Kick-off: tracked two-armed robot for damaged buildings

A disaster-response research group wants a remotely driven tracked robot with two arms. It goes where people shouldn't: it turns valve wheels, opens doors and moves debris. We build one a year. Performance comes well before price, but nothing may depend on costly tooling.

Work
- Payload is 10 kg in each hand, lifted 300 mm ahead of the machine's front edge on a level floor.
- Each arm reaches at least 900 mm from shoulder to middle of grip.
- Each hand turns through at least 330 degrees without regripping.

Travel
- 2 m/s on the level with the upper body lowered.
- With 10 kg in each hand it drives on 8 degree slopes.
- Rubble 75 mm high passes between the tracks.

Size and supply
- The base is at most 650 mm wide and 1,000 mm long.
- The whole machine weighs at most 120 kg, so that a van's tail lift and four people can handle it.
- 48 V on board, and two hours at an average of 400 W.

Safety and surroundings
- There is a stop button on the machine and another by radio. Neither a stop nor a power failure may let the upper body or the load fall.
- Dusty, dry sites, 0 to 35 °C.

The group supplies
- Two 24 V three-finger grippers of 2.3 kg. The foot has an 84 mm bore, 13 mm deep, and four radial M4 screws 7 mm above its face. The middle of the grip is 138 mm from that face.
- A 12 V laser scanner, 85 mm across, 144 mm high, 1 kg, with four M5 threads on 32 x 60 mm. Its upper part spins from 58 mm up and needs a clear view all round.

The group repairs the robot itself and can store only a few kinds of spares.

We have an ordinary prototype machine shop. Suppliers offer castings, moulding, sheet work, welding, printing, machining, coatings, circuit boards and special drives.

The designer's answer:

**What the brief really loads**

Two cases set the sizes. The first is lifting 10 kg in each hand 300 mm ahead of the tracks, where torque and tipping both peak. The second is driving on 8 degrees with the same load. My mass budget is 90.7 kg, but I reckon the loads with 104 kg, so 124 kg laden. The small store of spares matters as much as any load, because it favours one drive used everywhere.

**A third limb for a spine**

The upper body could stand on a lifting column with a turntable. With the column over the middle of the tracks, the hands would always work 444 + 300 = 744 mm ahead of it. It would also add a lift drive, guides and a waist drive to the spares.

I use a third limb like the arms instead. It leans the chest forward to work, draws it back to drive, and folds down. The price is high torque in the spine and a machine that can tip itself over, so the controller has to watch the centre of mass.

Each limb has seven axes: one actuator at the root, then three pairs of yoke and elbow. An elbow holds two actuators at a right angle. That makes 21 joints, nine elbows and nine yokes. Each pair adds 102 + 196 mm, so a limb is 894 mm long. The wrist parts and gripper add 198 mm to the middle of the grip, 1,092 mm in all.

**One joint, 21 times**

At full stretch, a shoulder's second axis carries:
- 10 kg at 0.99 m
- 3.2 kg of hand and sensor at 0.90 m
- about 15 kg of arm at 0.38 m

That is about 180 N m. The spine is worse: I estimate 317 N m with both hands loaded in the working stance, to be tested.

A strain wave gear of size 32, 160:1, bears 178 N m for its full life, 281 on average and 484 repeatedly. The next size down repeats only 229, too little for the spine. The stock size 32 is 110 mm across, which would push the 106 mm limb tube to about 116 mm on every elbow. I ask the gear maker for a special with its flange turned to 99.6 mm.

The motor is a frameless outer-rotor type round a hollow shaft. At 70 % gear efficiency, its 4.3 N m peak gives 4.3 x 160 x 0.7 = 480 N m. The spine's 20 mm stack lasts at 2.1 N m, or 235 at the joint. The arms' 15 mm stack lasts at 1.6 N m, or 179, on the same seats. Heavy lifts are therefore short, and poses are held on the brake: 3 N m x 160 = 480 N m.

A crossed roller ring of 80 x 96 x 8 mm carries the output. Three hardened 5 mm pins take the torque into the tube. At 480 N m each carries 480 / (3 x 0.0515) = 3.1 kN, about 210 MPa on the notch. A brake stop of 690 N m makes that 300 MPa. The elbows' 7075 yields at about 500, but the 6061 of the shoulder and spine mounts at about 275, so these mounts must change to 7075 before release; the model still has them in 6061. Eight radial M4 screws keep the actuator in.

**Getting wires through a joint that turns 380 degrees**

A harness through the bore would twist 190 degrees each way in the 116 mm between board and output face. A drum beside the joint would widen every elbow. I bond a capsule slip ring, 16.8 x 70 mm, into a tube through each hollow shaft. Two power cores and one data cable run from board to board and part at a plug in each yoke. A 20 A fuse guards each limb, under the slip rings' 24 A. The chest's own power and Ethernet cables run outside, behind the spine, with a slack loop.

**Tracks, balance and battery**

Twelve teeth at 63.5 mm pitch give a pitch radius of 121 mm. On 8 degrees, 124 kg needs 169 N, and a 0.1 g ramp adds 122 N. Two gear motors of 20 N m give 330 N lastingly, and 990 N at their 60 N m peak, which covers the tracks' own drag in a ramp. At 1,085 degrees a second they drive 2.3 m/s.

The 7.2 kg battery stands over the rear axle to counter the arms. For driving, the chest comes back over the tracks' middle. I estimate the laden centre of mass there at 222 mm inside the front axle and 660 mm high. Downhill on 8 degrees, 222 - 660 x tan 8 = 129 mm remain, against the 100 mm I demand. A 0.1 g stop on that slope takes another 66 mm for a moment.

The pack holds 48 V x 25 Ah = 1,200 Wh, against the 800 Wh asked.

**Head**

The scanner stands on the head plate, and the printed crown ends at 57 mm, just under its spinning part. Two cameras sit 107 mm apart below the brow. Bought servos pan and tilt the head.

**Making one a year**

Nine elbows don't repay a casting pattern, so elbows and yokes are milled from 7075 block. Both elbow seats are bored while the block is solid. The joints' round housings are turned from 7075, with pilots and bearing seats cut in one holding where they must run true. Chest and chassis plates are 6061, and folded or thin sheet is 5052. Sprockets and skids are milled from acetal. Caps, shoulder covers and helmet are printed in PA12, which makes hollow curved shells without a mould.

**Building and mending it**

Each actuator is built and run in on the bench, then pushed into its tube and screwed. The base comes first, then the spine from the bottom up, the chest, the arms by hoist, and the head. Each elbow gets its cap once its leads are plugged in: two screws free a cap and uncover the boards and plugs of both joints. One bolt from outside frees each idler. With its adjusting screw backed off, it slides back 18 mm to release the track.

**Stopping**

Both stop buttons feed a two-channel safety relay. It cuts the enable line at once, and the brake in every limb joint sets. The tracks ramp down before the main contactor opens. The grippers' worm gears keep their hold without power.

**Check against the brief**

- 10 kg in each hand, 300 mm ahead: to be tested, and only as a short lift in a wrapping grip. The limit I set is 520 mm ahead of the front axle, or 378 mm ahead of the tracks, with the chest held back. By estimate the centre of mass is then about 72 mm inside the axle, against the 60 mm I demand at work.
- Reach 900 mm: met, 1,092 mm. With both arms stretched forward the robot could tip, so the controller limits that reach.
- Hand rotation 330 degrees: met, 380.
- 2 m/s: the drives give 2.3. The folded posture is to be tested. Upright, the limit is 0.4 m/s.
- 8 degree slope, laden: to be tested. The 129 mm of margin is an estimate.
- 75 mm rubble: met, about 85 mm under the floor's screw heads, over the 260 mm between the track pods.
- Base: met, 572 mm wide and 892 mm long with the track fully tightened.
- Mass: the budget is 90.7 kg, but the pieces add up to about 104 kg. That is over budget and inside 120 kg.
- 48 V, two hours at 400 W: met, three hours by capacity.
- Stop and power failure: to be tested for spine, arms and load, where the brakes hold 480 N m against about 380 in a forward stance with 10 kg in each hand, more than the controller allows there. Missed for the head: its servos have no brakes, so it may nod when they lose power. Before release both must be replaced by servos with spring-applied brakes; the holding torque has to be worked out from the head's weight, and they may be longer and heavier.
- Supplied grippers and scanner: the given interfaces are met, and nothing on the head rises past the scanner's fixed foot. A raised arm can still cross its view, so the clear view all round isn't settled: either the controller keeps the arms below the scanner, or the group must say whether it can work with that gap.
- Dust and temperature: dust is missed for the chassis, the rest is to be tested. The joints have seals, but the chassis has open vents, and over the computers it is open on top for 220 mm between spine mount and deck, as it is through the windows in that mount. It must get covers there and filters on the vents, neither of which is in the model yet, and its heat at 35 °C has to be worked out with both on.
- Few spares: met for the joints. Only the motor's stack differs between spine and arms.
- Tooling and price: the pieces we make need no moulds or special dies. The special gear, motors and slip rings are not costed.

Weak spots I accept, except where I name a change, which must be made before release; the model still has the head servos without brakes, the mounts in 6061 and the present roller ring, and lacks the chassis's covers and filters and the friction coat on the gear's flange and the output plates:
- The gear, motor and slip ring makers must confirm their special ratings.
- A brake that catches a falling load may put 690 N m on the gear. The 16 M4 screws round it grip 16 x 6 kN x 0.15 x 0.046 m = 660 N m, so it could creep. The gear's flange must get the friction coat that the flexspline's boss has, on its face to the gear housing: at a friction of 0.5 the same screws grip 2,200 N m. The output plates must get it too, on their face to the yoke: there 20 M3 screws grip only 20 x 3.4 kN x 0.15 x 0.0505 m = 515 N m, and 1,700 with the coat.
- The roller ring has no static margin in such a stop: as a moment on the next joint, 690 N m loads it with 2 x 690 / 0.088 m = 15.7 kN, against 15.5 kN static. A stronger ring has to be worked out with its maker, and may widen every joint and tube. That must be settled before the special gear is ordered, as a wider tube might take the stock one.
- Joints have no end stops; the drives count turns.
- Links can hit each other. The left elbow passes the helmet only with the head turned 30 degrees toward it, and the controller must hold it back until then.

design.py (build123d, millimetres) builds the pieces and their assembly, and ends with product, the parts list, where each made piece names the folder of its shop programs. Its other words: bodies: what moves as one, the first standing still; joins: how the copies of a body hold; joints: a tree, each at 0 in the pose drawn; stops: copies that meet at the end of a range; loops: pins that close a linkage; couples: gears, screws, belts and cables; rolls: how it runs on the floor; cables: drawn only; order: each copy with the way it comes from, and how far; show: about six seconds of the product at work; along: threaded on before the wire is fixed; yearly: how many are made in a year; spec: the ratings, loads, sizes and flows of such a product; drives: what moves each axis; tools: tool points with their payload; tolerances: datums, sizes and fits that matter, by piece. Part 1 of 4:

FILE: design.py
"""A tracked mobile manipulator. Three like 7-axis limbs make its spine and its two arms."""
import math
from collections import defaultdict
from dataclasses import dataclass
from functools import cache

from build123d import *


def sin(degrees):
    return math.sin(math.radians(degrees))


def cos(degrees):
    return math.cos(math.radians(degrees))


def polar(r, angles):
    return [(r * cos(a), r * sin(a)) for a in angles]


def spaced(count, start=0):
    return [start + 360 * k / count for k in range(count)]


def grid(xs, ys):
    return [(x, y) for x in xs for y in ys]


def both(size):
    return (-size, size)


# Metric threads: pitch, clearance hole, cap head and countersunk head
PITCH = {3: 0.5, 4: 0.7, 5: 0.8, 6: 1.0, 8: 1.25}
CLEAR = {3: 3.4, 4: 4.5, 5: 5.5, 6: 6.6, 8: 9.0}
CAP_HEAD = {3: 5.5, 4: 7.0, 5: 8.5, 6: 10.0, 8: 13.0}
SUNK_HEAD = {3: 6.72, 4: 8.96, 5: 11.2, 6: 13.44, 8: 17.92}
PLAY = 0.04  # off the diameter of a pilot
TIGHT = 0.02  # on the diameter of a pressed seat
BOND = 0.06  # off the diameter of a bonded seat
LEAD = 0.5  # lead-in chamfers

# The common actuator. z = 0 is its output face, and it lies along -z.
TUBE_R, BORE_R, SEAT_PLAY = 53, 50, 0.02  # the limb's tube
BAND_R, BAND_W = 54.5, 17  # the output band
PILOT_R, PILOT_H, PILOT_PLAY = 46, 4, 0.1
FLANGE_R, FLANGE_ANGLES = 50.5, spaced(24, 7.5)  # M3 screws of every output face
DOWEL_D, DOWEL_ANGLE = 3, 0
KEEPER_ANGLES = spaced(3, 60)  # three screws keep the output plate on its ring while no link is on it
RIM_T = 3
COLLAR = (-19.5, -17.5)  # the housing's collar, on which the tube ends
RADIAL_Z, RADIAL_ANGLES = -28, spaced(8, 22.5)  # M4 screws through the tube
PEG_D, PEG_TIGHT, PEG_Z, PEG_ANGLES, NOTCH_DEPTH = 5, 0.03, -22.5, (0, 90, 270), 6  # hardened pins in notches of the tube's mouth take the torque
ROLLER_R, ROLLER_Z = (40, 43.5, 44.5, 48), (-14, -6)  # full-complement crossed roller ring CRBS808V
SEAL_R = (42.5, 45.5)
NUT_D, NUT_PITCH, NUT_Z, NUT_LEAD, NOSE_RELIEF = 76, 1, (-6, -0.5), 0.7, (-6.3, -4.3)
NOSE_BORE, SHIM = (33.5, 37.5), 0.2  # a peeled shim takes up the roller ring's width tolerance
FLUTE_R, FLUTE_HALF, FLUTE_W, FLUTE_END, FLUTE_ANGLES = 50.8, 7, 12.6, -27, spaced(8)  # flutes lighten the housings between their screws
RATIO = 160
CUP_R, CUP_WALL, CUP_FRONT = 40.5, 0.7, -22  # strain wave set of size 32
SPLINE_R, SPLINE_Z, SPIGOT = (42.5, 49.8), (-59, -48), 1.5  # the circular spline's pilots and its flange
FLEX_BEARING_R = 30  # the bore of the wave generator's flexible bearing
TIE_SPOTS = polar(46, [a + apart for a in RADIAL_ANGLES for apart in both(4.6)])  # 16 M4 of class 12.9 hold 660 N m by friction
BOSS_R, BOSS_BORE, BOSS_Z = 26.5, 13, (-23.5, -19)  # the flexspline's boss; its face has a nickel-diamond coat with a friction of 0.5
BOSS_SPOTS = polar(21, spaced(12))  # 12 M5 hold 900 N m on that coat
HUB_WALL, HUB_FLOOR, LINER_Z = 2, -11, (-117, -16)  # the output plate's hub, and the cable tube in it
LINER_R, LINER_SEAT, LINER_TIGHT = (8.5, 10), 9.5, 0.04
STEADY_R, STEADY_Z = (10, 11.7, 13.5), (-44, -40)  # a sealed 6704 steadies the cable tube and shuts the grease in
FLANGE_Z, CASE_R = (-65.5, -62.5), (42.5, 44.3)  # the motor housing's flange, behind the bearing plate, and its wall
GAP_W, GAP_FLOOR, GAP_CORNER = 18, 33, 5.5  # gaps in that wall and in the back wall pass the tie screws, the motor's lead and air
STATOR_R, ROTOR_R, STACK_Z, WINDING = (29.5, 38), (38.5, 40.5, 42), (-87.5, -67.5), 2  # frameless motor; its magnets and their steel ring run outside the stator
SPINE_STACK, ARM_STACK = STACK_Z[1] - STACK_Z[0], 15  # the arms take the shorter stack on the same seats
WEB_Z, WEB_HOLE, WEB_SPOTS, ROTOR_LIP = (-64.7, -63.2), 17, polar(26.5, spaced(6, 30)), 2.5  # the shaft's web, over whose rim the rotor's lip is bonded
STEM_BORE, STEM_TOP, STEM_LEAD, STEM_SLOT_W = 28, -75.5, 0.8, 6  # the stator's stem on the back wall, slotted over the brake's screws
BALL_R, BALL_W, FRONT_BALL, REAR_BALL = (12.5, 14.4, 18.5), 7, -59, -92  # sealed 6805 bearings; the front one is fixed both ways
CLIP_R, CLIP_T, CLIP_GROOVE, CLIP_GAP = 19.3, 1.1, 1.2, 9  # its retaining ring
SHAFT_BORE, HUB_R, HUB_TIGHT, SHAFT_Z = 10.5, 12, 0.05, (-107.8, -44.5)  # the wave generator is bored H7, and is pressed on with retaining compound
BACK_Z, BACK_WEB = (-94.5, -90.5), 2  # the motor housing's back wall, which is thinner inside the stem
BRAKE_R, BRAKE_DISC_R, BRAKE_Z, BRAKE_ANGLES = 34, 26, (-106.5, BACK_Z[0]), spaced(3, 60)
BRAKE_SPOTS = polar(30, BRAKE_ANGLES)
DOG_W = 5  # the brake disc floats on two slots in the shaft
CODE_Z, POINTER_Z, READER_GAP = (-108.3, -107.5), (-111.2, -109), 0.8  # the motor's code disc, and the rotor of the output's encoder
BOARD_R, BOARD_BORE, BOARD_T, BOARD_Z, BOARD_SPOTS = 43, 11, 1.6, -114.5, polar(37.5, (0, 135, 225))  # uneven, so that it fits one way
PHASE_EXIT, PHASE_SPOT, PHASE_PLUG_X, PHASE_PLUG_H = (18, 31), (22, 29), -12, 5.2  # the motor's lead passes outside the brake; its plug lies flat between brake and board
COIL_SPOT = (0, -39)  # the brake's plug stands beside the brake
DRIVE_SIZE, DRIVE_AT = (30, 35, 11), (-26.5, 0)  # bought servo drive on the board
SLIP_R, SLIP_L, SLIP_COLLAR = 8.4, 70, (9.2, 1)  # a capsule slip ring, bonded into the back of the cable tube, takes the harness across the joint
CORE_R, DRUM_R, CORE_END_R, CORE_FLATS, CORE_Z = 3, 4, 7, 10, -126.8  # its core, with the drum of rings, stands still with the board and ends in two flats
STAY_T, STAY_W, STAY_JAW, STAY_PLAY, STAY_POST_H, STAY_STUD = 2, 7, 3, 0.3, 8, 6  # a forked stay holds those flats, on a post that is also one of the board's screws

# The limb: azimuth actuator, then three times a yoke and an elbow
YOKE_REACH, SHORT_LEG, LONG_LEG = 102, 118, 196
CROTCH_R, CAP_LEAN, CAP_OFFSET = 20, 30, 9
CAP_H, CAP_TOP_R, CAP_TOP_AT, CAP_WALL, PAD_R, PAD_T = 25, 43, -2, 2, 39, 3
CAP_LAND = 1.5  # its rim rises square so far, and leaves no feather edge
SEAM_Z, SEAM_DEPTH = (-38.4, -37.6), 0.4  # round each leg, from its output face
TICK_W, TICK_H, TICK_DEPTH, TICK_ANGLES = 1.2, 11, 0.7, spaced(10, 18)  # short grooves in the cap's flank
CAP_SCREW = (2, 3)  # x and z of the cap's screws in the elbow's flanks
YOKE_T, WAIST, WAIST_R = 7, 48, 90
SCOOP, SCOOP_R, SCOOP_BLEND = (42, 45), 80, 6
# The yoke's back: height, depth on its middle, half width, fullness
YOKE_BACK = [(-2, 60, 62, 0.5), (18, 56, 59, 0.55), (38, 51, 56, 0.75), (58, 45, 53, 1), (78, 39, 52, 1.3), (98, 33, 50, 1.5), (118, 27, 46, 1.6), (138, 18, 36, 1.7), (158, 7, 22, 2)]
HOLLOW_R, HOLLOW_H = 40.5, 48  # the yoke's hollow
# Its pockets from the ring (span in x, half width, depth) and from the disc (span in z of their centres, width, depth)
YOKE_POCKETS = [((-20, 30), 20, 9), ((-20, 22), 30, 14), ((-20, 14), 36, 20), ((-20, 7), 38, 28), ((-24, -4), 34, 65), ((-31, -4), 27, 66), ((-36, -4), 17, 72)]
YOKE_TERRACES = [((100, 102), 76, 9), ((87, 103), 54, 14), ((79, 102), 38, 20), ((82, 84), 48, 22), ((74, 87), 30, 26), ((70, 76), 24, 31)]
SPY_D, SPY_Z = 6, 62  # the hole in the yoke's back
SCALLOP_D, SCALLOP_R, SCALLOP_ANGLES = 22, 54, (45, 75, 120, 150, 180, 210, 240, 285, 315)

# Wrist and gripper. z = 0 is the limb's last output face; the thumb stands at +x.
ADAPTER_R, ADAPTER_FLANGE, ADAPTER_H = 47, 11, 34
BAY_R, BAY_W, BAY_DEPTH, BAY_ANGLES = 52.3, 10, 4.5, spaced(4, 22.5)  # bays in its flange, each for two screws
SENSOR_R, SENSOR_Z, SENSOR_SPOTS = 42.5, (22, 54), polar(34, spaced(4, 45))
COUPLING_R, COUPLING_T, SPIGOT_R, SPIGOT_H = 53, 6, 42, 12
HAND_Z = SENSOR_Z[1] + COUPLING_T
PALM_W, PALM_D, PALM_SHOULDER, PALM_TOP = 124, 116, 68, 108
FINGER_X, FINGER_Y, FINGER_Z, SPREAD_Z = 44, 36.5, 90, 76
PROXIMAL, MEDIAL, DISTAL, FINGER_W = 57, 38, 38, 30
SECTOR_MODULE, SECTOR_HUB, WORM_WHEEL = 2, 14, 24  # two fingers spread together; the driven sector's hub is a worm wheel
PROXIMAL_LEAN, MEDIAL_LEAN = 20, 8
PROXIMAL_RANGE, MEDIAL_RANGE, TIP_RANGE = (-11, 59), (0, 90), (-55, 43)  # closing, each from the link before it
CRANK_ARM, ROCKER_ARMS, HEEL_ARM = (26, 125), ((14, 135), (22, 80)), (11, 75)  # length and lean of the levers of the two four-bar linkages
LEVER_Y, LINK_Y, FORK_Y, PLATE_Y = (0, 3.8), (4, 7.8), (8, 11.5), (11.7, FINGER_W / 2)  # a finger's layers, from its middle plane
PHALANX_R, PHALANX_WEB, PHALANX_PAD, LINK_W, EYE_D = 9, 3.5, 2, 7, 9
PIN_D, STOP_PIN_D, STOP_PIN_R = 4, 2.5, 6  # at each joint a pin in a curved slot ends the travel
PALM_RIDGE = 13  # half the width of the palm's face between the closed fingers

# The chest. z = 0 is the spine's last output face.
CHEST_T, CHEST_WEB = 10, 2
CHEST_SINK = 3.5  # the flange's screws lie under the plate's face, as the frame's sides stand over some of them
# Its front corners run square to the shoulders' axes, 42 beyond their flanges
CHEST_OUTLINE = [(115, -88, 12), (216, -17, 12), (216, 45, 12), (165, 140, 12), (70, 165, 12)]
CHEST_POCKETS = [((56, -77), (111, -77), (203, -12), (186, -2), (150, 20), (108, -8), (56, -8)),
                 ((56, 66), (94, 66), (112, 28), (166, 50), (134, 94), (128, 122), (82, 134), (56, 104))]  # they lighten it from below
CHEST_SLOT_Y = -68
SHOULDER_AT, SHOULDER_YAW, MOUNT_LENGTHS = (168, 0, 68), 55, (22, 88)  # the mount's length at its top and at its foot
FRAME_X, FRAME_Y, FRAME_TOP, FRAME_T = 45, (-78, 110), 114, 8
COVER_WALL = [(52, 153), (100, 151), (152, 134), (184, 92), (205, 55)]
COVER_H, COVER_CURL, COVER_THICK = 112, 18, 3.5
# Neck and head. The head's z = 0 is the scanner's foot.
PAN_PLATE_Z, TILT_Z, POST_T, POST_W = (117, 125), 302, 8, 36
IMU_Y, IMU_FOOT, IMU_BODY = (-47, -19), (36, 15), (17, 43)  # half width and height of the inertial unit's foot and of its body
NECK_BOX_X, NECK_BOX_Y, NECK_BOX_H, NECK_EAR_T = (-33, 11), (-16, 28), 52, 5  # the servos' controller, behind it
LOOP_D = 8  # the cables that hang under the face
HEAD_SHIFT, HEAD_RISE, HEAD_PITCH, HEAD_T = 22, 25, 30, 4
SERVO_SIDE, SERVO_LENGTH = 42, 70
SCANNER_R, SCANNER_FOOT, SCANNER_H = 42.5, 58, 144
BASELINE, CAMERA_Y, BAR_W, BAR_Y, BAR_T = 107, -120, 140, (-148, -88), 6
# The helmet: height, half width, front, back, fullness
HELMET = [(57, 56, -50, 66, 2), (51, 92, -60, 92, 2), (37, 125, -78, 114, 2.1), (15, 154, -102, 130, 2.25), (-12, 172, -130, 140, 2.35), (-44, 180, -160, 136, 2.5),
          (-78, 178, -184, 124, 2.7), (-112, 167, -190, 110, 2.9), (-146, 152, -176, 92, 3), (-178, 136, -156, 68, 3.1), (-210, 118, -130, 38, 3.1)]
HELMET_WALL, HELMET_RIM, FACE_HALF, SEAM_X = 3, -142, 122, 142
NAPE_HALF = 62  # the cheeks leave the nape open for the neck cable
WINDOW, WINDOW_AT, WINDOW_LEAN = (94, 58), (-79, 33), 45
LUG_W, LUG_T = 26, 8  # the cheeks hang on these
EAR_D, EAR_X, EAR_AT, CHEEK_HOLE = 96, 192, (-14, -76), (152, -68)

# The tracked base, in the frame of the product
TRACK_X, TRACK_W, LINKS, LINK_PITCH, TEETH = 210, 152, 31, 63.5, 12
BELT_R, CLEAT_R, CLEAT_W, SLOT_ROWS = (118, 126), 142, 66, (-38, 0, 38)
TRACK_PHASE = 0.25
WHEEL_Y = (LINKS - TEETH) * LINK_PITCH / 4
SPROCKET_T, HUB_L, HUB_SPIGOT, HUB_WAIST_R, SPROCKET_SPOTS = 10, 66, 50, 23.5, polar(32, spaced(4, 45))
SPROCKET_WINDOWS, SPOKE_W = (42, 106), 12
SIDE_X, SIDE_Y, SIDE_Z = (122, 130), 369, (89, 205)
FLOOR_T, DECK_T, DECK_Y = 2, 3, 60
FRONT_POCKET = 5.5
SPOT_FACE_D, SPOT_FACE_DEPTH = 26, 1  # round the front plate's lower screws
FRONT_T, FRONT_HALF, FRONT_NECK, FRONT_TOP, FRONT_SPOTS = 8, 131, 64, 276, grid(both(54), (178, 260))
BRACKET_T, BRACKET_HALF, BRACKET_Z, GUSSET_X, GUSSET_T = 10, 103, (169, 276), 79, 8
SPINE_AT, MOUNT_Z, MOUNT_BACK = (0, -225, 240), (179, 195), -160
POD_T, POD_Y, POD_REACH, SKID_T, SKID_Y = 2, 142, 246, 10, 165
POD_LIP, BRACE_LAND, BRACE_RELIEF = 28, 16, 7  # on a sill the lower skid carries the robot: a lip stiffens its flange, and two braces stand on its ends
BATTERY_X, BATTERY_Y, BATTERY_H, TIE_ROD_L = 100, (230, 370), 176, (210, 255)  # front and rear rods
BATTERY_PAD, PAD_SQUEEZE = 4, 1  # the lid clamps the pack through a foam pad
BATTERY_FRAME_T, BATTERY_PLAY = 4, 0.5  # a frame round the pack's foot keeps it from sliding
IDLER_BALL_W, IDLER_END_PLAY, AXLE_FLANGE = 12, 0.2, (32, 10)  # sealed 6004 bearings; the axle's bolt bears on the axle, not on them
IDLER_TRAVEL = (-5, 18)  # to tighten the track, and to slacken it until it slips over the teeth
SLOT_NUT_L, SLOT_NUT_W, SLOT_NUT_H = 30, (10, 15), 6  # long T-slot nut M8 x 10
RADIO_X, RADIO_Y, RADIO_H, RADIO_BROW = 81, (215, 318), 66, 8  # its hood overhangs the sockets
TRAY_X, TRAY_Y, TRAY_H = 104, (250, 345), 40  # the rounded lower part of its case
RADIO_SOCKETS, RADIO_PLUG, AERIAL_AT, AERIAL_H = [(-50, 45), (-21, 45)], (35, 38), (64, 30), 118  # x and z on its front
MAST_AT, MAST_FOOT_H, MAST_H = (3, 290), 34, 300
WING_SLEEVE_H = 45  # the rear wing nuts stand on sleeves, where a hand reaches them past the radio
PACK_PLUG = ((-96, -42), 26, (10, 34))  # the battery's plug: span in x, length, span in z

POSE = {"spine": (35.7, -65.5, 171.8, -104.4, 164.4, -38.7, -17.7), "right": (37.1, -31.3, -47, 42.2, -157.2, -93.9, 81), "left": (-38.6, 17.8, 45.6, -29.7, 151.9, 94.2, -91)}
RATED = 178  # N m, the reducer's rating for its full life; the motors' lasting torque covers it, and in the spine the 235 of a forward stance too
PEAK = 480  # N m, the motor's 4.3; the reducer bears 484 over and over, and 892 for moments, as when the brake stops a falling load with 690
TRAVEL = 190  # of each joint, to either side of the straight limb; there are no stops, and no lead twists: the drive stores the turn that it is on, and the controller keeps links and base apart
# The shoulders' first elbows clear the chest all the way round; the left one passes the helmet once the head has turned 30 degrees toward it.
# The controller's limits. Poses are held on the brakes (480 N m before the gear's own friction), and over a move no joint's mean load passes the reducer's average limit of 281 N m.
# From the joints' angles, the wrists' force sensors and the inertial unit it keeps the centre of mass plumb over the tracks: 60 or more inside the axles at work, 100 or more to drive.
# Upright it drives only in the posture CARRY, with up to 10 kg in each hand and on slopes to 10 degrees, and the tracks ramp at 0.1 g. On the level it lifts 10 kg in each hand to 520 ahead
# of the front axle, with the chest back as in REACH; in a forward stance such as POSE it lifts 6 kg in each hand, and leans back before it takes more.
# The track brakes (2 x 1.5 N m x 20 on a pitch radius of 121) hold 500 N, the robot on a 29 degree slope. A stop ramps the tracks down before they fall in; upright it drives at 0.4 m/s at most,
# from which even locked tracks don't pitch it over, and faster only with the spine folded down.
BEND = 3.4  # radius of a bend, in diameters
POWER_D, DATA_D, PHASE_D = 2.8, 4.5, 4  # a core of 2.5 mm2; EtherCAT with four cores of 0.5 mm2; three cores of 1 mm2; all PTFE
BRANCH_D, MAIN_D = 4.2, 6.5  # cores of 4 and of 10 mm2
POWER_SOCKET, POWER_PINS, DATA_SOCKET = (16, 27), 5.7, (30, 12)  # on the joint board, to either side
PORT_IN, PORT_OUT = 1, -1  # the side on which each socket lies; EtherCAT runs from a board's OUT to the next one's IN, the two power sockets are alike
POWER_PEGS = grid([POWER_SOCKET[0] + u for u in both(6.17)], both(POWER_SOCKET[1] - 3.18))  # of the Mega-Fit headers 76829-0002
# A limb's harness: diameter, colour, place on the board, height of its loop over the plug, its distance from the joints' axes in a yoke, and its x on a slip ring's core
HARNESS = [(POWER_D, "red", (POWER_SOCKET[0], POWER_SOCKET[1] - POWER_PINS / 2), 33, -4.2, -2.2), (POWER_D, "black", (POWER_SOCKET[0], POWER_SOCKET[1] + POWER_PINS / 2), 33, 4.2, -5.5),
           (DATA_D, "blue", DATA_SOCKET, 31, 0, 1.5)]
COUPLER_X, COUPLER_W, COUPLER_Z = (-22, -10), 18, (58, 84)  # the harness parts in each yoke
TERMINAL_H = 10  # of the power board's terminals and sockets
POWER_SOCKETS = {"battery +": (-38, 23), "to contactor": (-20, 23), "from contactor": (8, 23), "battery -": (34, 23),
                 "converter": (-36, -29), "tracks": (-12, -29), "spine": (12, -29), "chest": (36, -29)}
CHEST_WAY, DECK_WAY, DECK_SLOT = (47, 126), (8, 80), ((-95, -15), (138, 166))  # grommets of the cables behind the spine; the way to battery, stop button and radio
UMBILICAL = [(BRANCH_D, "orange", (7, -3)), (BRANCH_D, "orange", (7, 3)), (6, "blue", (-0.5, 0)), (4.5, "black", (-8, 0))]  # diameter, colour, and place in the grommets


@dataclass
class Holes:
    """Like holes in one face, whose z points out of the metal. kind: drill, flat (bottomed), tap or ream. sink: a countersink's diameter. tip: the drill's angle."""
    face: Plane
    spots: list
    d: float
    depth: float
    kind: str = "drill"
    sink: float = 0
    through: bool = True
    tip: float = 140

    @property
    def places(self):
        return [self.face.location * Pos(*spot) for spot in self.spots]

    @property
    def pilot(self):
        """Diameter and depth of the drill under a thread or a reamed hole."""
        d, more = (self.d - PITCH[self.d], 2.5 * PITCH[self.d]) if self.kind == "tap" else (self.d - 0.2, 1)
        return d, self.depth + more * (not self.through)


def top(z):
    return Plane.XY.offset(z)


def bottom(z):
    """Faces down; its spots are (x, -y)."""
    return Plane((0, 0, z), (1, 0, 0), (0, 0, -1))


def right(x):
    """Faces +x; its spots are (y, z)."""
    return Plane.YZ.offset(x)


def left(x):
    """Faces -x; its spots are (-y, z)."""
    return Plane((x, 0, 0), (0, -1, 0), (-1, 0, 0))


def front(y):
    """Faces -y; its spots are (x, z)."""
    return Plane.XZ.offset(-y)


def back(y):
    """Faces +y; its spots are (-x, z)."""
    return Plane((0, y, 0), (-1, 0, 0), (0, 1, 0))


def under(spots):
    return [(x, -y) for x, y in spots]


def behind(spots):
    return [(-u, v) for u, v in spots]


def radial(r, z, angle):
    return Plane((r * cos(angle), r * sin(angle), z), (0, 0, 1), (cos(angle), sin(angle), 0))


def clearance(face, spots, m, depth, sunk=False):
    return Holes(face, spots, CLEAR[m], depth, sink=SUNK_HEAD[m] * sunk)


def tapped(face, spots, m, depth, through=False):
    return Holes(face, spots, m, depth, "tap", through=through)


def outline(plane, corners):
    """A closed sketch through (u, v) or (u, v, corner radius)."""
    with BuildSketch(plane) as sketch:
        Polygon(*[c[:2] for c in corners], align=None)
        for u, v, r in (c for c in corners if len(c) == 3):
            fillet(sketch.vertices().sort_by_distance((u, v, 0))[0], r)
    return sketch.sketch


def mirrored(half):
    """The corners of an outline that is symmetric about u = 0, from its right half."""
    return half + [(-c[0], *c[1:]) for c in reversed(half)]


def panel(plane, u, v, r=0):
    """A sketch of a rectangle over the spans u and v."""
    return outline(plane, [(a, b, r) if r else (a, b) for a, b in ((u[0], v[0]), (u[1], v[0]), (u[1], v[1]), (u[0], v[1]))])


def discs(plane, spots, d):
    with BuildSketch(plane) as sketch:
        with Locations(*spots):
            Circle(d / 2)
    return sketch.sketch


def slots(plane, ends, width):
    """A sketch of round-ended bars, each between two centres."""
    with BuildSketch(plane) as sketch:
        for a, b in ends:
            with Locations(((a[0] + b[0]) / 2, (a[1] + b[1]) / 2)):
                SlotCenterToCenter(math.dist(a, b), width, rotation=math.degrees(math.atan2(b[1] - a[1], b[0] - a[0])))
    return sketch.sketch


def broken(profile):
    """The corners of a profile of (r, z) or (r, z, chamfer)."""
    corners = []
    for before, (r, z, *size), after in zip(profile[-1:] + profile, profile, profile[1:] + profile[:1]):
        ends = [Vector(r, z) + (Vector(*p[:2]) - Vector(r, z)).normalized() * size[0] for p in (before, after)] if size else [Vector(r, z)]
        corners += [(p.X, p.Y) for p in ends]
    return corners


def turned(profile, mode=Mode.ADD):
    revolve(outline(Plane.XZ, broken(profile)), axis=Axis.Z, mode=mode)


def sleeve(inner, outer, z0, z1, mode=Mode.ADD):
    turned([(inner, z0), (outer, z0), (outer, z1), (inner, z1)], mode)


def pad(sketch, height):
    """Raises a sketch along its plane's z."""
    extrude(sketch, amount=height)


def pocket(sketch, depth):
    """Sinks a sketch against its plane's z."""
    extrude(sketch, amount=-depth, mode=Mode.SUBTRACT)


def hole_shape(holes):
    r, depth = holes.d / 2, holes.depth
    profile = [(0, 0), (holes.sink / 2, 0), (r, r - holes.sink / 2)] if holes.sink else [(0, 0), (r, 0)]
    profile.append((r, -depth))
    if not holes.through and holes.kind in ("tap", "ream"):
        r, depth = holes.pilot[0] / 2, holes.pilot[1]
        profile += [(r, -holes.depth), (r, -depth)]
    point = 0 if holes.through or holes.kind == "flat" else r * cos(holes.tip / 2) / sin(holes.tip / 2)
    with BuildPart() as shape:
        turned(profile + [(0, -depth - point)])
    return shape.part


def drill(sets):
    for holes in sets:
        shape = hole_shape(holes)
        with Locations(*holes.places):
            add(shape, mode=Mode.SUBTRACT)


@cache
def make_screw(standard, m, length):
    """ISO 4762 cap, ISO 7380 button or ISO 10642 countersunk screw with its hexagon socket."""
    r = m / 2
    key = {"ISO4762": {3: 2.5, 4: 3, 5: 4, 6: 5, 8: 6}}.get(standard, {3: 2, 4: 2.5, 5: 3, 6: 4, 8: 5})[m]
    head = {"ISO4762": [(r, 0), (CAP_HEAD[m] / 2, 0), (CAP_HEAD[m] / 2, m)],
            "ISO7380": [(r, 0), (0.95 * m, 0), (0.86 * m, 0.22 * m), (0.39 * m, 0.55 * m)],
            "ISO10642": [(r, r - SUNK_HEAD[m] / 2), (SUNK_HEAD[m] / 2, 0)]}[standard]
    with BuildPart() as screw:
        turned([(0, -length), (r, -length), *head, (0, head[-1][1])])
        with BuildSketch(top(head[-1][1])):
            RegularPolygon(key / 2, 6, major_radius=False)
        extrude(amount=-0.44 * m, mode=Mode.SUBTRACT)
    return screw.part


@cache
def make_ring(bore, outside, height, start=0):
    """Bearing rings, inserts, spacers, rods and pins."""
    with BuildPart() as ring:
        sleeve(bore / 2, outside / 2, start, start + height)
    return ring.part


@cache
def make_race(face, split, width, start=0):
    """One ring of a ball bearing, from the radius of its seat to where the two meet."""
    ridge = [(split + rise, start + width * share) for rise, share in ((0, 0.25), (1, 0.4), (1, 0.6), (0, 0.75))]
    with BuildPart() as race:
        turned([(face, start), (split, start), *ridge, (split, start + width), (face, start + width)])
    return race.part


@cache
def make_nut(m, flats, height):
    with BuildPart() as nut:
        with BuildSketch():
            RegularPolygon(flats / 2, 6, major_radius=False)
            Circle(m / 2, mode=Mode.SUBTRACT)
        extrude(amount=height)
    return nut.part


FLANGE_SPOTS, DOWEL_SPOT = polar(FLANGE_R, FLANGE_ANGLES), polar(FLANGE_R, [DOWEL_ANGLE])
KEEPER_SPOTS, SEAT_R = polar(FLANGE_R, KEEPER_ANGLES), BORE_R - SEAT_PLAY / 2


def flutes(z, depth):
    ends = [[(FLUTE_R * cos(a) - v * sin(a), FLUTE_R * sin(a) + v * cos(a)) for v in both(FLUTE_HALF)] for a in FLUTE_ANGLES]
    pocket(slots(top(z), ends, FLUTE_W), depth)


def notch_places(seat=Location()):
    """At a tube's mouth, with x outward."""
    return [seat * Rot(0, 0, a) * Pos(BORE_R, 0, COLLAR[0]) for a in PEG_ANGLES]


def notches(seat=Location()):
    for at in notch_places(seat):
        pocket(panel(Plane(at), (-1, TUBE_R - BORE_R + 1), both((PEG_D + PLAY) / 2)), NOTCH_DEPTH)


GEAR_WALL = BORE_R - SPLINE_R[0] + 0.2
GEAR_HOUSING_HOLES = [tapped(bottom(SPLINE_Z[1]), under(TIE_SPOTS), 4, 9)]
GEAR_HOUSING_RADIALS = [*[tapped(radial(BORE_R, RADIAL_Z, a), [(0, 0)], 4, GEAR_WALL, through=True) for a in RADIAL_ANGLES],
                        *[Holes(radial(BORE_R, PEG_Z, a), [(0, 0)], PEG_D - PEG_TIGHT, GEAR_WALL + 1.5, "ream", through=False) for a in PEG_ANGLES]]
GEAR_HOUSING = [(NOSE_BORE[1], CUP_FRONT + 1), (NOSE_BORE[1], ROLLER_Z[1] - 3), (NOSE_BORE[0], ROLLER_Z[1] - 1.5), (NOSE_BORE[0], NUT_Z[1]),
                (NUT_D / 2, NUT_Z[1], NUT_LEAD), (NUT_D / 2, NOSE_RELIEF[1]), (NUT_D / 2 - 0.8, NOSE_RELIEF[1]), (NUT_D / 2 - 0.8, NOSE_RELIEF[0]),
                (ROLLER_R[0] + TIGHT / 2, NOSE_RELIEF[0], LEAD), (ROLLER_R[0] + TIGHT / 2, ROLLER_Z[0]), (SEAL_R[0], ROLLER_Z[0], 0.3), (SEAL_R[0], COLLAR[1]),
                (TUBE_R, COLLAR[1], 0.3), (TUBE_R, COLLAR[0]), (SEAT_R, COLLAR[0]), (SEAT_R, SPLINE_Z[1], LEAD), (SPLINE_R[0], SPLINE_Z[1], 0.3), (SPLINE_R[0], CUP_FRONT + 1, 1.5)]


@cache
def make_gear_housing():
    with BuildPart() as housing:
        turned(GEAR_HOUSING)
        flutes(FLUTE_END, FLUTE_END - SPLINE_Z[1])
        drill(GEAR_HOUSING_HOLES + GEAR_HOUSING_RADIALS)
    return housing.part


OUTPUT_RING_HOLES = [tapped(top(-RIM_T), FLANGE_SPOTS + KEEPER_SPOTS, 3, 7.5), Holes(top(-RIM_T), DOWEL_SPOT, DOWEL_D, 4, "ream", through=False)]
OUTPUT_RING = [(ROLLER_R[3], -RIM_T, LEAD), (BAND_R, -RIM_T), (BAND_R, -BAND_W, LEAD), (SEAL_R[1], -BAND_W, 0.3), (SEAL_R[1], ROLLER_Z[0]), (ROLLER_R[3], ROLLER_Z[0])]


@cache
def make_output_ring():
    with BuildPart() as ring:
        turned(OUTPUT_RING)
        drill(OUTPUT_RING_HOLES)
    return ring.part


PLATE_END, PLATE_WEB, HUB_FACE, HUB_NOSE = ROLLER_Z[1] + SHIM, PILOT_H - 2.2, BOSS_Z[1], BOSS_Z[0] + 0.5
OUTPUT_PLATE_HOLES = [clearance(top(0), FLANGE_SPOTS, 3, RIM_T), Holes(top(0), DOWEL_SPOT, DOWEL_D + 0.1, RIM_T), clearance(top(0), KEEPER_SPOTS, 3, RIM_T, sunk=True),
                      tapped(bottom(HUB_FACE), under(BOSS_SPOTS), 5, HUB_FLOOR - HUB_FACE, through=True)]
OUTPUT_PLATE = [(BOSS_R - HUB_WALL, PILOT_H, LEAD), (PILOT_R - PILOT_PLAY / 2, PILOT_H, LEAD), (PILOT_R - PILOT_PLAY / 2, 0), (BAND_R, 0, 0.3), (BAND_R, -RIM_T), (ROLLER_R[3] - PLAY / 2, -RIM_T),
                (ROLLER_R[3] - PLAY / 2, PLATE_END, LEAD), (SEAL_R[1], PLATE_END), (SEAL_R[1], -4.5), (SEAL_R[0] + 0.7, -4.5), (SEAL_R[0] + 0.7, PLATE_WEB), (BOSS_R, PLATE_WEB), (BOSS_R, HUB_FACE, 0.3),
                (BOSS_BORE - PLAY / 2, HUB_FACE), (BOSS_BORE - PLAY / 2, HUB_NOSE, LEAD), (LINER_SEAT, HUB_NOSE), (LINER_SEAT, LINER_Z[1]),
                (BOSS_BORE + 3.5, LINER_Z[1]), (BOSS_BORE + 3.5, HUB_FLOOR), (BOSS_R - HUB_WALL, HUB_FLOOR)]


@cache
def make_output_plate():
    with BuildPart() as plate:
        turned(OUTPUT_PLATE)
        drill(OUTPUT_PLATE_HOLES)
    return plate.part


BEARING_NUT_HOLES = [Holes(top(NUT_Z[1]), polar(40.3, spaced(4)), 2, 3, through=False)]  # for a pin spanner; the nut goes on with thread lock
BEARING_NUT = [(NUT_D / 2, NUT_Z[0]), (SEAL_R[0], NUT_Z[0], 0.3), (SEAL_R[0], NUT_Z[1], 0.3), (NUT_D / 2, NUT_Z[1])]


@cache
def make_bearing_nut():
    with BuildPart() as nut:
        turned(BEARING_NUT)
        drill(BEARING_NUT_HOLES)
    return nut.part


CLIP_Z = FRONT_BALL + BALL_W
PLATE_FLOOR, PLATE_BOSS = SPLINE_Z[0] - SPIGOT - 0.1, (BALL_R[2] + 2.5, CLIP_Z + CLIP_GROOVE + 1.5)
BEARING_PLATE_HOLES = [clearance(bottom(FLANGE_Z[1]), under(TIE_SPOTS), 4, SPLINE_Z[0] - FLANGE_Z[1])]
BEARING_PLATE = [(BALL_R[2] - 1.5, FLANGE_Z[1]), (CASE_R[0] - 1.2, FLANGE_Z[1]), (CASE_R[0] - 1.2, FLANGE_Z[1] - SPIGOT), (CASE_R[0] - PLAY / 2, FLANGE_Z[1] - SPIGOT, 0.3), (CASE_R[0] - PLAY / 2, FLANGE_Z[1]),
                 (SPLINE_R[1], FLANGE_Z[1]), (SPLINE_R[1], SPLINE_Z[0]), (SPLINE_R[0], SPLINE_Z[0], 0.3), (SPLINE_R[0], PLATE_FLOOR), (PLATE_BOSS[0], PLATE_FLOOR), PLATE_BOSS,
                 (BALL_R[2], PLATE_BOSS[1], LEAD), (BALL_R[2], CLIP_Z + CLIP_GROOVE), (CLIP_R, CLIP_Z + CLIP_GROOVE), (CLIP_R, CLIP_Z), (BALL_R[2], CLIP_Z), (BALL_R[2], FRONT_BALL), (BALL_R[2] - 1.5, FRONT_BALL)]


@cache
def make_bearing_plate():
    with BuildPart() as plate:
        turned(BEARING_PLATE)
        flutes(SPLINE_Z[0], SPLINE_Z[0] - FLANGE_Z[1])
        drill(BEARING_PLATE_HOLES)
    return plate.part


@cache
def make_retaining_ring():
    with BuildPart() as clip:
        sleeve(BALL_R[2] - 1.5, CLIP_R, CLIP_Z, CLIP_Z + CLIP_T)
        pocket(panel(top(CLIP_Z + CLIP_T), (0, CLIP_R + 1), both(CLIP_GAP / 2)), CLIP_T)
    return clip.part


BACK_T, STEM_R, STEM_FOOT = BACK_Z[1] - BACK_Z[0], STATOR_R[0] - BOND / 2, STATOR_R[0] + 1
REAR_BOSS, STEM_FLOOR = (BALL_R[2] + 2, REAR_BALL + BALL_W - 1.5), BACK_Z[0] + BACK_WEB
STEM_SLOTS = list(zip(polar((REAR_BOSS[0] + STEM_BORE) / 2, BRAKE_ANGLES), polar(STEM_FOOT + 2, BRAKE_ANGLES)))
MOTOR_HOUSING_HOLES = [clearance(bottom(FLANGE_Z[0]), under(TIE_SPOTS), 4, FLANGE_Z[1] - FLANGE_Z[0]), tapped(bottom(BACK_Z[0]), under(BRAKE_SPOTS + BOARD_SPOTS), 3, BACK_T, through=True)]
MOTOR_HOUSING = [(BALL_R[2] - 2, BACK_Z[0]), (CASE_R[1], BACK_Z[0], LEAD), (CASE_R[1], FLANGE_Z[0]), (SPLINE_R[1], FLANGE_Z[0], LEAD), (SPLINE_R[1], FLANGE_Z[1]), (CASE_R[0], FLANGE_Z[1], 0.3),
                 (CASE_R[0], BACK_Z[1]), (STEM_FOOT, BACK_Z[1]), (STEM_FOOT, STACK_Z[0]), (STEM_R, STACK_Z[0]), (STEM_R, STEM_TOP, STEM_LEAD), (STEM_BORE, STEM_TOP), (STEM_BORE, BACK_Z[1]),
                 (STEM_BORE - 1, BACK_Z[1]), (STEM_BORE - 1, STEM_FLOOR), (REAR_BOSS[0], STEM_FLOOR), REAR_BOSS, (BALL_R[2], REAR_BOSS[1], LEAD), (BALL_R[2], REAR_BALL - 1), (BALL_R[2] - 2, REAR_BALL - 1)]


@cache
def make_motor_housing():
    with BuildPart() as housing:
        turned(MOTOR_HOUSING)
        flutes(FLANGE_Z[1], FLANGE_Z[1] - FLANGE_Z[0])
        for a in RADIAL_ANGLES:
            pocket(panel(top(FLANGE_Z[0]).rotated((0, 0, a)), (GAP_FLOOR, BORE_R + GAP_CORNER), both(GAP_W / 2), GAP_CORNER), FLANGE_Z[0] - BACK_Z[0])
        pocket(slots(top(STEM_TOP), STEM_SLOTS, STEM_SLOT_W), STEM_TOP - BACK_Z[1])
        drill(MOTOR_HOUSING_HOLES)
    return housing.part


JOURNAL_R, SHOULDER_R, WEB_RIM = BALL_R[0] + TIGHT / 4, BALL_R[0] + 1, (ROTOR_R[0] + 0.5, ROTOR_R[1] - BOND / 2)
SHAFT_WAIST = (REAR_BALL + BALL_W + 2, STACK_Z[1] - 1.5)
MOTOR_SHAFT_HOLES = [Holes(bottom(WEB_Z[0]), under(WEB_SPOTS), WEB_HOLE, WEB_Z[1] - WEB_Z[0])]
MOTOR_SHAFT = [(SHAFT_BORE, SHAFT_Z[1]), (HUB_R + HUB_TIGHT / 2, SHAFT_Z[1], LEAD), (HUB_R + HUB_TIGHT / 2, CLIP_Z - 0.3), (JOURNAL_R, CLIP_Z - 0.3 - LEAD), (JOURNAL_R, FRONT_BALL),
               (SHOULDER_R, FRONT_BALL), (SHOULDER_R, WEB_Z[1]), (WEB_RIM[1], WEB_Z[1]), (WEB_RIM[1], STACK_Z[1], LEAD), (WEB_RIM[0], STACK_Z[1]), (WEB_RIM[0], WEB_Z[0]),
               (SHOULDER_R, WEB_Z[0]), (SHOULDER_R, SHAFT_WAIST[1]), (HUB_R, SHAFT_WAIST[1]), (HUB_R, SHAFT_WAIST[0]), (SHOULDER_R, SHAFT_WAIST[0]),
               (SHOULDER_R, REAR_BALL + BALL_W), (JOURNAL_R, REAR_BALL + BALL_W), (JOURNAL_R, REAR_BALL - 0.5, 0.3),
               (HUB_R - BOND / 2, REAR_BALL - 0.5), (HUB_R - BOND / 2, SHAFT_Z[0], 0.3), (SHAFT_BORE, SHAFT_Z[0])]


@cache
def make_motor_shaft():
    with BuildPart() as shaft:
        turned(MOTOR_SHAFT)
        pocket(panel(bottom(SHAFT_Z[0]), both(HUB_R + 1), both(DOG_W / 2)), BRAKE_Z[1] - SHAFT_Z[0])
        drill(MOTOR_SHAFT_HOLES)
    return shaft.part


CABLE_TUBE = [(LINER_R[0], LINER_Z[1], 0.3), (LINER_SEAT + LINER_TIGHT / 2, LINER_Z[1], 0.3), (LINER_SEAT + LINER_TIGHT / 2, HUB_NOSE), (LINER_R[1] - TIGHT / 4, HUB_NOSE), (LINER_R[1] - TIGHT / 4, STEADY_Z[0] - 1),
              (LINER_R[1] - 0.1, STEADY_Z[0] - 2), (LINER_R[1] - 0.1, POINTER_Z[1]), (LINER_SEAT - BOND / 2, POINTER_Z[1]), (LINER_SEAT - BOND / 2, LINER_Z[0], 0.3), (LINER_R[0], LINER_Z[0], 0.3)]


@cache
def make_cable_tube():
    with BuildPart() as tube:
        turned(CABLE_TUBE)
    return tube.part


SLIP_Z, STAY_Z = (LINER_Z[0] - SLIP_COLLAR[1], LINER_Z[0] + SLIP_L), BOARD_Z - BOARD_T - STAY_POST_H - STAY_T
DRUM_Z = (SLIP_Z[0] + 3, SLIP_Z[1] - 3)
STAY_HOLES = [clearance(bottom(STAY_Z), under(BOARD_SPOTS[:1]), 3, STAY_T)]


@cache
def make_slip_ring_case():
    """Its brushes and bearings aren't drawn"""
    (z0, z1), bore = SLIP_Z, CORE_R + PLAY
    with BuildPart() as case:
        turned([(bore, z0), (SLIP_COLLAR[0], z0), (SLIP_COLLAR[0], LINER_Z[0]), (SLIP_R, LINER_Z[0]), (SLIP_R, z1, LEAD), (0, z1), (0, DRUM_Z[1]), (DRUM_R + 1, DRUM_Z[1]), (DRUM_R + 1, DRUM_Z[0]), (bore, DRUM_Z[0])])
    return case.part


@cache
def make_slip_ring_core():
    neck, z0, z1 = SLIP_Z[0] - 0.1, DRUM_Z[0] + 0.1, DRUM_Z[1] - 0.1
    with BuildPart() as core:
        turned([(0, CORE_Z), (CORE_END_R, CORE_Z), (CORE_END_R, neck), (CORE_R, neck), (CORE_R, z0), (DRUM_R, z0), (DRUM_R, z1), (0, z1)])
        for way in both(1):
            pocket(panel(bottom(CORE_Z), both(CORE_END_R), sorted((way * CORE_FLATS / 2, way * (CORE_END_R + 1)))), 2 * STAY_T)
    return core.part


@cache
def make_slip_ring_stay():
    slot, end = (CORE_FLATS + STAY_PLAY) / 2, BOARD_SPOTS[0][0] + STAY_W / 2 + 1
    half = [(end, STAY_W / 2, 2), (2 * CORE_END_R, STAY_W / 2, 3), (CORE_END_R + STAY_JAW, slot + STAY_JAW, 2), (-CORE_END_R, slot + STAY_JAW, 1), (-CORE_END_R, slot, 1), (CORE_END_R + 1, slot, 2)]
    with BuildPart() as stay:
        pad(outline(top(STAY_Z), half + [(x, -y, r) for x, y, r in reversed(half)]), STAY_T)
        drill(STAY_HOLES)
    return stay.part


@cache
def make_circular_spline():
    # No stock set of size 32 (110 across, 890 g) goes into the limb's tube, and size 25 (229 N m) can't carry the spine. So the gear maker builds its special (-SP): teeth, flexspline and
    # flexible bearing are the catalogue's; this flange is turned down to 99.6 and drilled anew (215 g off), and the wave generator sits on the hollow shaft without the Oldham coupling
    # (115 g off). The 560 g that stay are the steel that is drawn here. The teeth aren't drawn
    (z0, z1), bore, pilot = SPLINE_Z, CUP_R + 0.3, SPLINE_R[0] - PLAY / 2
    with BuildPart() as spline:
        turned([(bore, z0 - SPIGOT), (pilot, z0 - SPIGOT, 0.3), (pilot, z0), (SPLINE_R[1], z0), (SPLINE_R[1], z1), (pilot, z1), (pilot, z1 + SPIGOT, 0.3), (bore, z1 + SPIGOT)])
        drill([clearance(top(z1), TIE_SPOTS, 4, z1 - z0)])
    return spline.part


FLEXSPLINE_HOLES = [clearance(bottom(BOSS_Z[0]), under(BOSS_SPOTS), 5, BOSS_Z[1] - BOSS_Z[0])]


@cache
def make_flexspline():
    inner, floor = CUP_R - CUP_WALL, CUP_FRONT - CUP_WALL
    with BuildPart() as cup:
        turned([(BOSS_BORE, BOSS_Z[1]), (BOSS_R, BOSS_Z[1]), (BOSS_R, CUP_FRONT), (CUP_R, CUP_FRONT, 1.5), (CUP_R, SPLINE_Z[0]), (inner, SPLINE_Z[0]),
                (inner, floor, 1.1), (BOSS_R, floor), (BOSS_R, BOSS_Z[0]), (BOSS_BORE, BOSS_Z[0])])
        drill(FLEXSPLINE_HOLES)
    return cup.part

@cache
def make_wave_generator():
    (z0, z1), rim, cam, hub, seat = SPLINE_Z, CUP_R - CUP_WALL - 0.1, FLEX_BEARING_R, STEADY_R[2] + 1.5, STEADY_R[2] - TIGHT / 2
    with BuildPart() as plug:
        turned([(HUB_R, CLIP_Z), (hub, CLIP_Z), (hub, z1), (cam, z1), (cam, z0), (rim, z0), (rim, z1, LEAD), (cam + 2, z1), (cam + 2, z1 + 1.5), (hub, z1 + 1.5), (hub, STEADY_Z[1]),
                (seat, STEADY_Z[1], 0.3), (seat, STEADY_Z[0]), (HUB_R + 0.5, STEADY_Z[0]), (HUB_R + 0.5, SHAFT_Z[1]), (HUB_R, SHAFT_Z[1])])
    return plug.part


@cache
def make_stator(stack):
    (bore, outside), z = STATOR_R, STACK_Z[0]
    with BuildPart() as stator:
        sleeve(bore, outside, z, z + stack)
        sleeve(bore + 2, outside - 1, z - WINDING, z + stack + WINDING)
    return stator.part


@cache
def make_rotor(stack):
    """Magnets in a steel ring, whose ledge stops on the rim of the shaft's web."""
    (bore, seat, outside), (z0, z1) = ROTOR_R, STACK_Z
    with BuildPart() as rotor:
        sleeve(seat, outside, z0, z1 + ROTOR_LIP)
        sleeve(seat - 1, seat, z1 - 1, z1)
        sleeve(bore, seat, z0, z0 + stack)
    return rotor.part


BRAKE_BORE, DISC_Z = HUB_R + 3, (BRAKE_Z[1] - 3.6, BRAKE_Z[1] - 1.6)
BRAKE_HOLES = [clearance(bottom(BRAKE_Z[0]), under(BRAKE_SPOTS), 3, BRAKE_Z[1] - BRAKE_Z[0]), Holes(bottom(BRAKE_Z[0]), under(BRAKE_SPOTS), 6, 4.5, "flat")]


@cache
def make_brake():
    (z0, z1), (near, far) = BRAKE_Z, (DISC_Z[1] + 0.1, DISC_Z[0] - 0.1)
    with BuildPart() as brake:
        turned([(BRAKE_BORE, z0), (BRAKE_R, z0, LEAD), (BRAKE_R, z1), (BRAKE_BORE, z1), (BRAKE_BORE, near), (BRAKE_DISC_R + 0.5, near), (BRAKE_DISC_R + 0.5, far), (BRAKE_BORE, far)])
        drill(BRAKE_HOLES)
    return brake.part


@cache
def make_brake_disc():
    z0, z1 = DISC_Z
    with BuildPart() as disc:
        sleeve(HUB_R, BRAKE_BORE - 0.5, z0 - 3, z1)
        sleeve(HUB_R, BRAKE_DISC_R, z0, z1)
        for way in both(1):
            pad(panel(top(z0 - 3), sorted((way * SHAFT_BORE, way * (HUB_R + 1))), both(DOG_W / 2 - PLAY)), z1 - z0 + 3)
    return disc.part


@cache
def make_motor_encoder_disc():
    """Its lip stops on the shaft's end."""
    (z0, z1), hub = CODE_Z, HUB_R + 2
    with BuildPart() as disc:
        turned([(SHAFT_BORE, z0), (22, z0), (22, z1), (hub, z1), (hub, z1 + 4), (HUB_R, z1 + 4), (HUB_R, SHAFT_Z[0]), (SHAFT_BORE, SHAFT_Z[0])])
    return disc.part


@cache
def make_motor_encoder_head():
    with BuildPart() as head:
        pad(panel(top(BOARD_Z), (19, 25), both(5)), CODE_Z[0] - 1 - BOARD_Z)
    return head.part


@cache
def make_joint_board():
    with BuildPart() as board:
        sleeve(BOARD_BORE, BOARD_R, 0, BOARD_T)
        drill([Holes(top(BOARD_T), under(BOARD_SPOTS), 3.2, BOARD_T), Holes(top(BOARD_T), POWER_PEGS, 3, BOARD_T)])
    return board.part


BOARD_POST_H = BACK_Z[0] - BOARD_Z


def post_holes(height):
    return [tapped(bottom(0), [(0, 0)], 3, min(7, height - 3))]


@cache
def make_board_post(height, stud):
    with BuildPart() as post:
        with BuildSketch():
            RegularPolygon(5.5 / 2, 6, major_radius=False)
        extrude(amount=height)
        turned([(0, height), (1.5, height), (1.5, height + stud, LEAD), (0, height + stud)])
        drill(post_holes(height))
    return post.part


@cache
def make_servo_drive():
    with BuildPart() as drive:
        pad(panel(top(0), both(DRIVE_SIZE[0] / 2), both(DRIVE_SIZE[1] / 2), 2), DRIVE_SIZE[2])
    return drive.part


CAP_PLANE = Plane((-CAP_OFFSET * sin(CAP_LEAN), 0, -CAP_OFFSET * cos(CAP_LEAN)), (cos(CAP_LEAN), 0, -sin(CAP_LEAN)), (-sin(CAP_LEAN), 0, -cos(CAP_LEAN)))
SHORT_END, LONG_END = Pos(0, 0, SHORT_LEG), Pos(LONG_LEG, 0, 0) * Rot(0, 90, 0)  # the output faces in the elbow
YOKE_DISC = Pos(0, 0, YOKE_REACH) * Rot(0, -90, 0)  # the next output face in the yoke
ELBOW_BORE_END = -14
ELBOW_RELIEF_R, LONG_RELIEF, SHORT_RELIEF = 51.5, (52, 146), (52, 68)  # the legs' walls are thinned behind the seats
ELBOW_RADIALS = [clearance(Plane(end * radial(TUBE_R, RADIAL_Z, a).location), [(0, 0)], 4, 3.3, sunk=True) for end in (SHORT_END, LONG_END) for a in RADIAL_ANGLES]
CAP_SCREWS = [clearance(front(-TUBE_R), [CAP_SCREW], 3, 4, sunk=True), clearance(back(TUBE_R), behind([CAP_SCREW]), 3, 4, sunk=True)]


@cache
def elbow_skin():
    """Two mitred tubes, their mitre drawn round the crotch between them, and cut off for the cap."""
    long, short = LONG_LEG + COLLAR[0], SHORT_LEG + COLLAR[0]
    mitres = [Plane(at, (1, 0, 1), (-1, 0, 1)) for at in ((CROTCH_R, 0, 0), (0, 0, CROTCH_R))]
    with BuildPart() as skin:
        with BuildLine(Plane.XZ) as path:
            RadiusArc((CROTCH_R, 0), (0, CROTCH_R), CROTCH_R)
        with BuildSketch(mitres[0]):
            Ellipse(TUBE_R * math.sqrt(2), TUBE_R)
        sweep(path=path.line, normal=mitres[0].z_dir)
        for mouth, mitre, keep in zip((right(long), top(short)), mitres, (Keep.BOTTOM, Keep.TOP)):
            with BuildPart(mode=Mode.PRIVATE) as leg:
                pad(discs(Plane(mouth.origin, mitre.x_dir - mouth.z_dir * mitre.x_dir.dot(mouth.z_dir), mouth.z_dir), [(0, 0)], 2 * TUBE_R), -2 * long)
                split(bisect_by=mitre, keep=keep)
            add(leg.part)
        split(bisect_by=CAP_PLANE, keep=Keep.BOTTOM)
    return skin.part


@cache
def make_elbow_body():
    with BuildPart() as elbow:
        add(elbow_skin())
        for end, depth in ((SHORT_END, SHORT_LEG - ELBOW_BORE_END), (LONG_END, LONG_LEG - 6)):
            mouth = Plane(end).offset(COLLAR[0])
            drill([Holes(mouth, [(0, 0)], 2 * BORE_R, depth + COLLAR[0], "flat", sink=2 * (BORE_R + LEAD))])
        for face, (start, end) in ((right, LONG_RELIEF), (top, SHORT_RELIEF)):
            pocket(discs(face(end), [(0, 0)], 2 * ELBOW_RELIEF_R), end - start)
        with BuildPart(mode=Mode.PRIVATE) as seam:
            sleeve(TUBE_R - SEAM_DEPTH, TUBE_R + 1, *SEAM_Z)
        for end in (SHORT_END, LONG_END):
            add(seam.part.moved(end), mode=Mode.SUBTRACT)
            notches(end)
        drill(ELBOW_RADIALS + CAP_SCREWS)
    return elbow.part


def cap_section(rise, inset):
    """The cap's outline at a height: the elbow's teardrop at the foot, a circle at the top."""
    share, points = max(rise - CAP_LAND, 0) / (CAP_H - CAP_LAND), []
    shift = CAP_OFFSET * sin(CAP_LEAN) / cos(CAP_LEAN), -CAP_OFFSET * cos(CAP_LEAN) / sin(CAP_LEAN)
    for a in spaced(36):
        blend = (1 + math.tanh(3 * cos(a))) / 2
        u = (TUBE_R * cos(a) / sin(CAP_LEAN) + shift[1]) * blend + (TUBE_R * cos(a) / cos(CAP_LEAN) + shift[0]) * (1 - blend)
        foot, crest = Vector(u, TUBE_R * sin(a)), Vector(CAP_TOP_AT + CAP_TOP_R * cos(a), CAP_TOP_R * sin(a))
        point = foot * (1 - share) + crest * share
        points.append(point - Vector(cos(a) * (1 + max(cos(a), 0)), sin(a)) * inset)
    with BuildSketch(top(rise)) as sketch:
        with BuildLine():
            add(Edge.make_spline(points, periodic=True, parameters=list(range(len(points) + 1))))
        make_face()
    return sketch.sketch


@cache
def make_elbow_cap():
    """z = 0 lies on the elbow's rim, x runs to the teardrop's tip."""
    in_cap = CAP_PLANE.location.inverse()
    with BuildPart() as cap:
        loft([cap_section(rise, 0) for rise in (0, CAP_LAND, CAP_H)], ruled=True)
        loft([cap_section(rise, CAP_WALL) for rise in (-1, CAP_LAND, CAP_H - CAP_WALL - 1)], ruled=True, mode=Mode.SUBTRACT)
        pocket(discs(top(CAP_H), [(CAP_TOP_AT, 0)], 2 * PAD_R + 0.6), 1)
        with BuildPart(mode=Mode.PRIVATE) as ticks:
            pad(slots(top(CAP_LAND + 1), zip(polar(30, TICK_ANGLES), polar(90, TICK_ANGLES)), TICK_W), TICK_H)
            loft([cap_section(CAP_LAND, TICK_DEPTH), cap_section(CAP_H, TICK_DEPTH)], mode=Mode.SUBTRACT)
        add(ticks.part, mode=Mode.SUBTRACT)
        u, _, w = (in_cap * Pos(CAP_SCREW[0], 0, CAP_SCREW[1])).position
        for face in (front(-BORE_R + 0.5), back(BORE_R - 0.5)):  # two lugs reach into the elbow
            at = u * face.x_dir.X
            pad(outline(face, [(at - 5, 8), (at - 5, w - 4, 3), (at + 5, w - 4, 3), (at + 5, 8)]), -5.5)
            pocket(discs(face, [(at, w)], 4), 5.5)
    return cap.part


@cache
def make_elbow_pad():
    with BuildPart() as rubber:
        pad(discs(top(0), [(0, 0)], 2 * PAD_R), PAD_T)
    return rubber.part


def yoke_back_section(z, depth, half, fullness):
    ys = [6 * k for k in range(-10, 11)]
    points = [(-YOKE_T - (depth - YOKE_T) * max(0, 1 - (y / half) ** 2) ** fullness, y, z) for y in ys]
    return Face(Wire([Edge.make_spline([Vector(p) for p in points], parameters=ys), *Wire.make_polygon([points[-1], (0, ys[-1], z), (0, ys[0], z), points[0]], close=False).edges()]))


YOKE_RING_SPOTS = polar(FLANGE_R, [a for a in FLANGE_ANGLES if abs(abs(a - 180) - 82.5) > 1])
YOKE_DISC_SPOTS = [(FLANGE_R * sin(a), YOKE_REACH + FLANGE_R * cos(a)) for a in FLANGE_ANGLES if abs(a - 180) > 45 or abs(a - 180) == 22.5]
YOKE_HOLES = [Holes(top(YOKE_REACH + BAND_R), polar(SCALLOP_R, SCALLOP_ANGLES), SCALLOP_D, YOKE_REACH + BAND_R - YOKE_T, "flat"),
              clearance(bottom(0), under(YOKE_RING_SPOTS), 3, YOKE_T), Holes(bottom(0), DOWEL_SPOT, DOWEL_D + 0.1, YOKE_T),
              Holes(left(-BAND_R), behind(YOKE_DISC_SPOTS), 6, BAND_R - YOKE_T + 3, "flat"), clearance(right(0), YOKE_DISC_SPOTS, 3, YOKE_T - 3),
              Holes(right(0), [(0, YOKE_REACH + FLANGE_R)], DOWEL_D + 0.1, 4, through=False), Holes(left(-BAND_R), [(0, SPY_Z)], SPY_D, BAND_R - 34)]


@cache
def make_yoke():
    """Its ring stands on z = 0, its disc faces +x."""
    waist_z = YOKE_REACH - math.sqrt((BAND_R + WAIST_R) ** 2 - (WAIST + WAIST_R) ** 2)
    with BuildPart() as yoke:
        loft([yoke_back_section(*row) for row in YOKE_BACK])
        with BuildSketch(front(60)) as scoop:
            with BuildLine():
                Polyline((0, SCOOP[1]), (0, 60), (-2, 60), (-2, -2), (60, -2), (60, YOKE_T), (SCOOP[0], YOKE_T))
                RadiusArc((SCOOP[0], YOKE_T), (0, SCOOP[1]), SCOOP_R)
            make_face()
            fillet([scoop.vertices().sort_by_distance(end)[0] for end in ((SCOOP[0], YOKE_T, 0), (0, SCOOP[1], 0))], SCOOP_BLEND)
        extrude(amount=120)
        with BuildSketch(right(0)) as side:
            with BuildLine():
                tangent = Vector(0, YOKE_REACH) + Vector(WAIST + WAIST_R, waist_z - YOKE_REACH).normalized() * BAND_R
                foot = (58, waist_z - math.sqrt(WAIST_R ** 2 - (WAIST + WAIST_R - 58) ** 2))
                Polyline((0, 0), (58, 0), foot)
                RadiusArc(foot, tangent, WAIST_R)
                RadiusArc(tangent, (0, YOKE_REACH + BAND_R), -BAND_R)
                mirror(about=Plane.YZ)
            make_face()
        extrude(amount=70, both=True, mode=Mode.INTERSECT)
        sleeve(BAND_R, 100, -1, 62, Mode.SUBTRACT)
        for face in (bottom(0), Plane((0, 0, YOKE_REACH), (0, 1, 0), (1, 0, 0))):  # pilots
            drill([Holes(face, [(0, 0)], 2 * PILOT_R, PILOT_H + 0.3, "flat", sink=2 * (PILOT_R + LEAD))])
        # the hollow, through which the harness runs
        with BuildSketch(bottom(0)) as hollow:
            Circle(HOLLOW_R)
            split(bisect_by=Plane.YZ.offset(-4), keep=Keep.BOTTOM)
            fillet(hollow.vertices(), 8.5)
        extrude(amount=-HOLLOW_H, mode=Mode.SUBTRACT)
        for x, half, depth in YOKE_POCKETS:
            pocket(panel(bottom(0), x, both(half), 8.5), depth)
        for span, width, depth in YOKE_TERRACES:
            pocket(slots(right(0), [[(0, z) for z in span]], width), depth)
        drill(YOKE_HOLES)
    return yoke.part


@cache
def make_harness_connector():
    with BuildPart() as pair:
        pad(panel(top(COUPLER_Z[0]), COUPLER_X, both(COUPLER_W / 2), 2), COUPLER_Z[1] - COUPLER_Z[0])
    return pair.part


WRIST_SPOTS = FLANGE_SPOTS[::2]
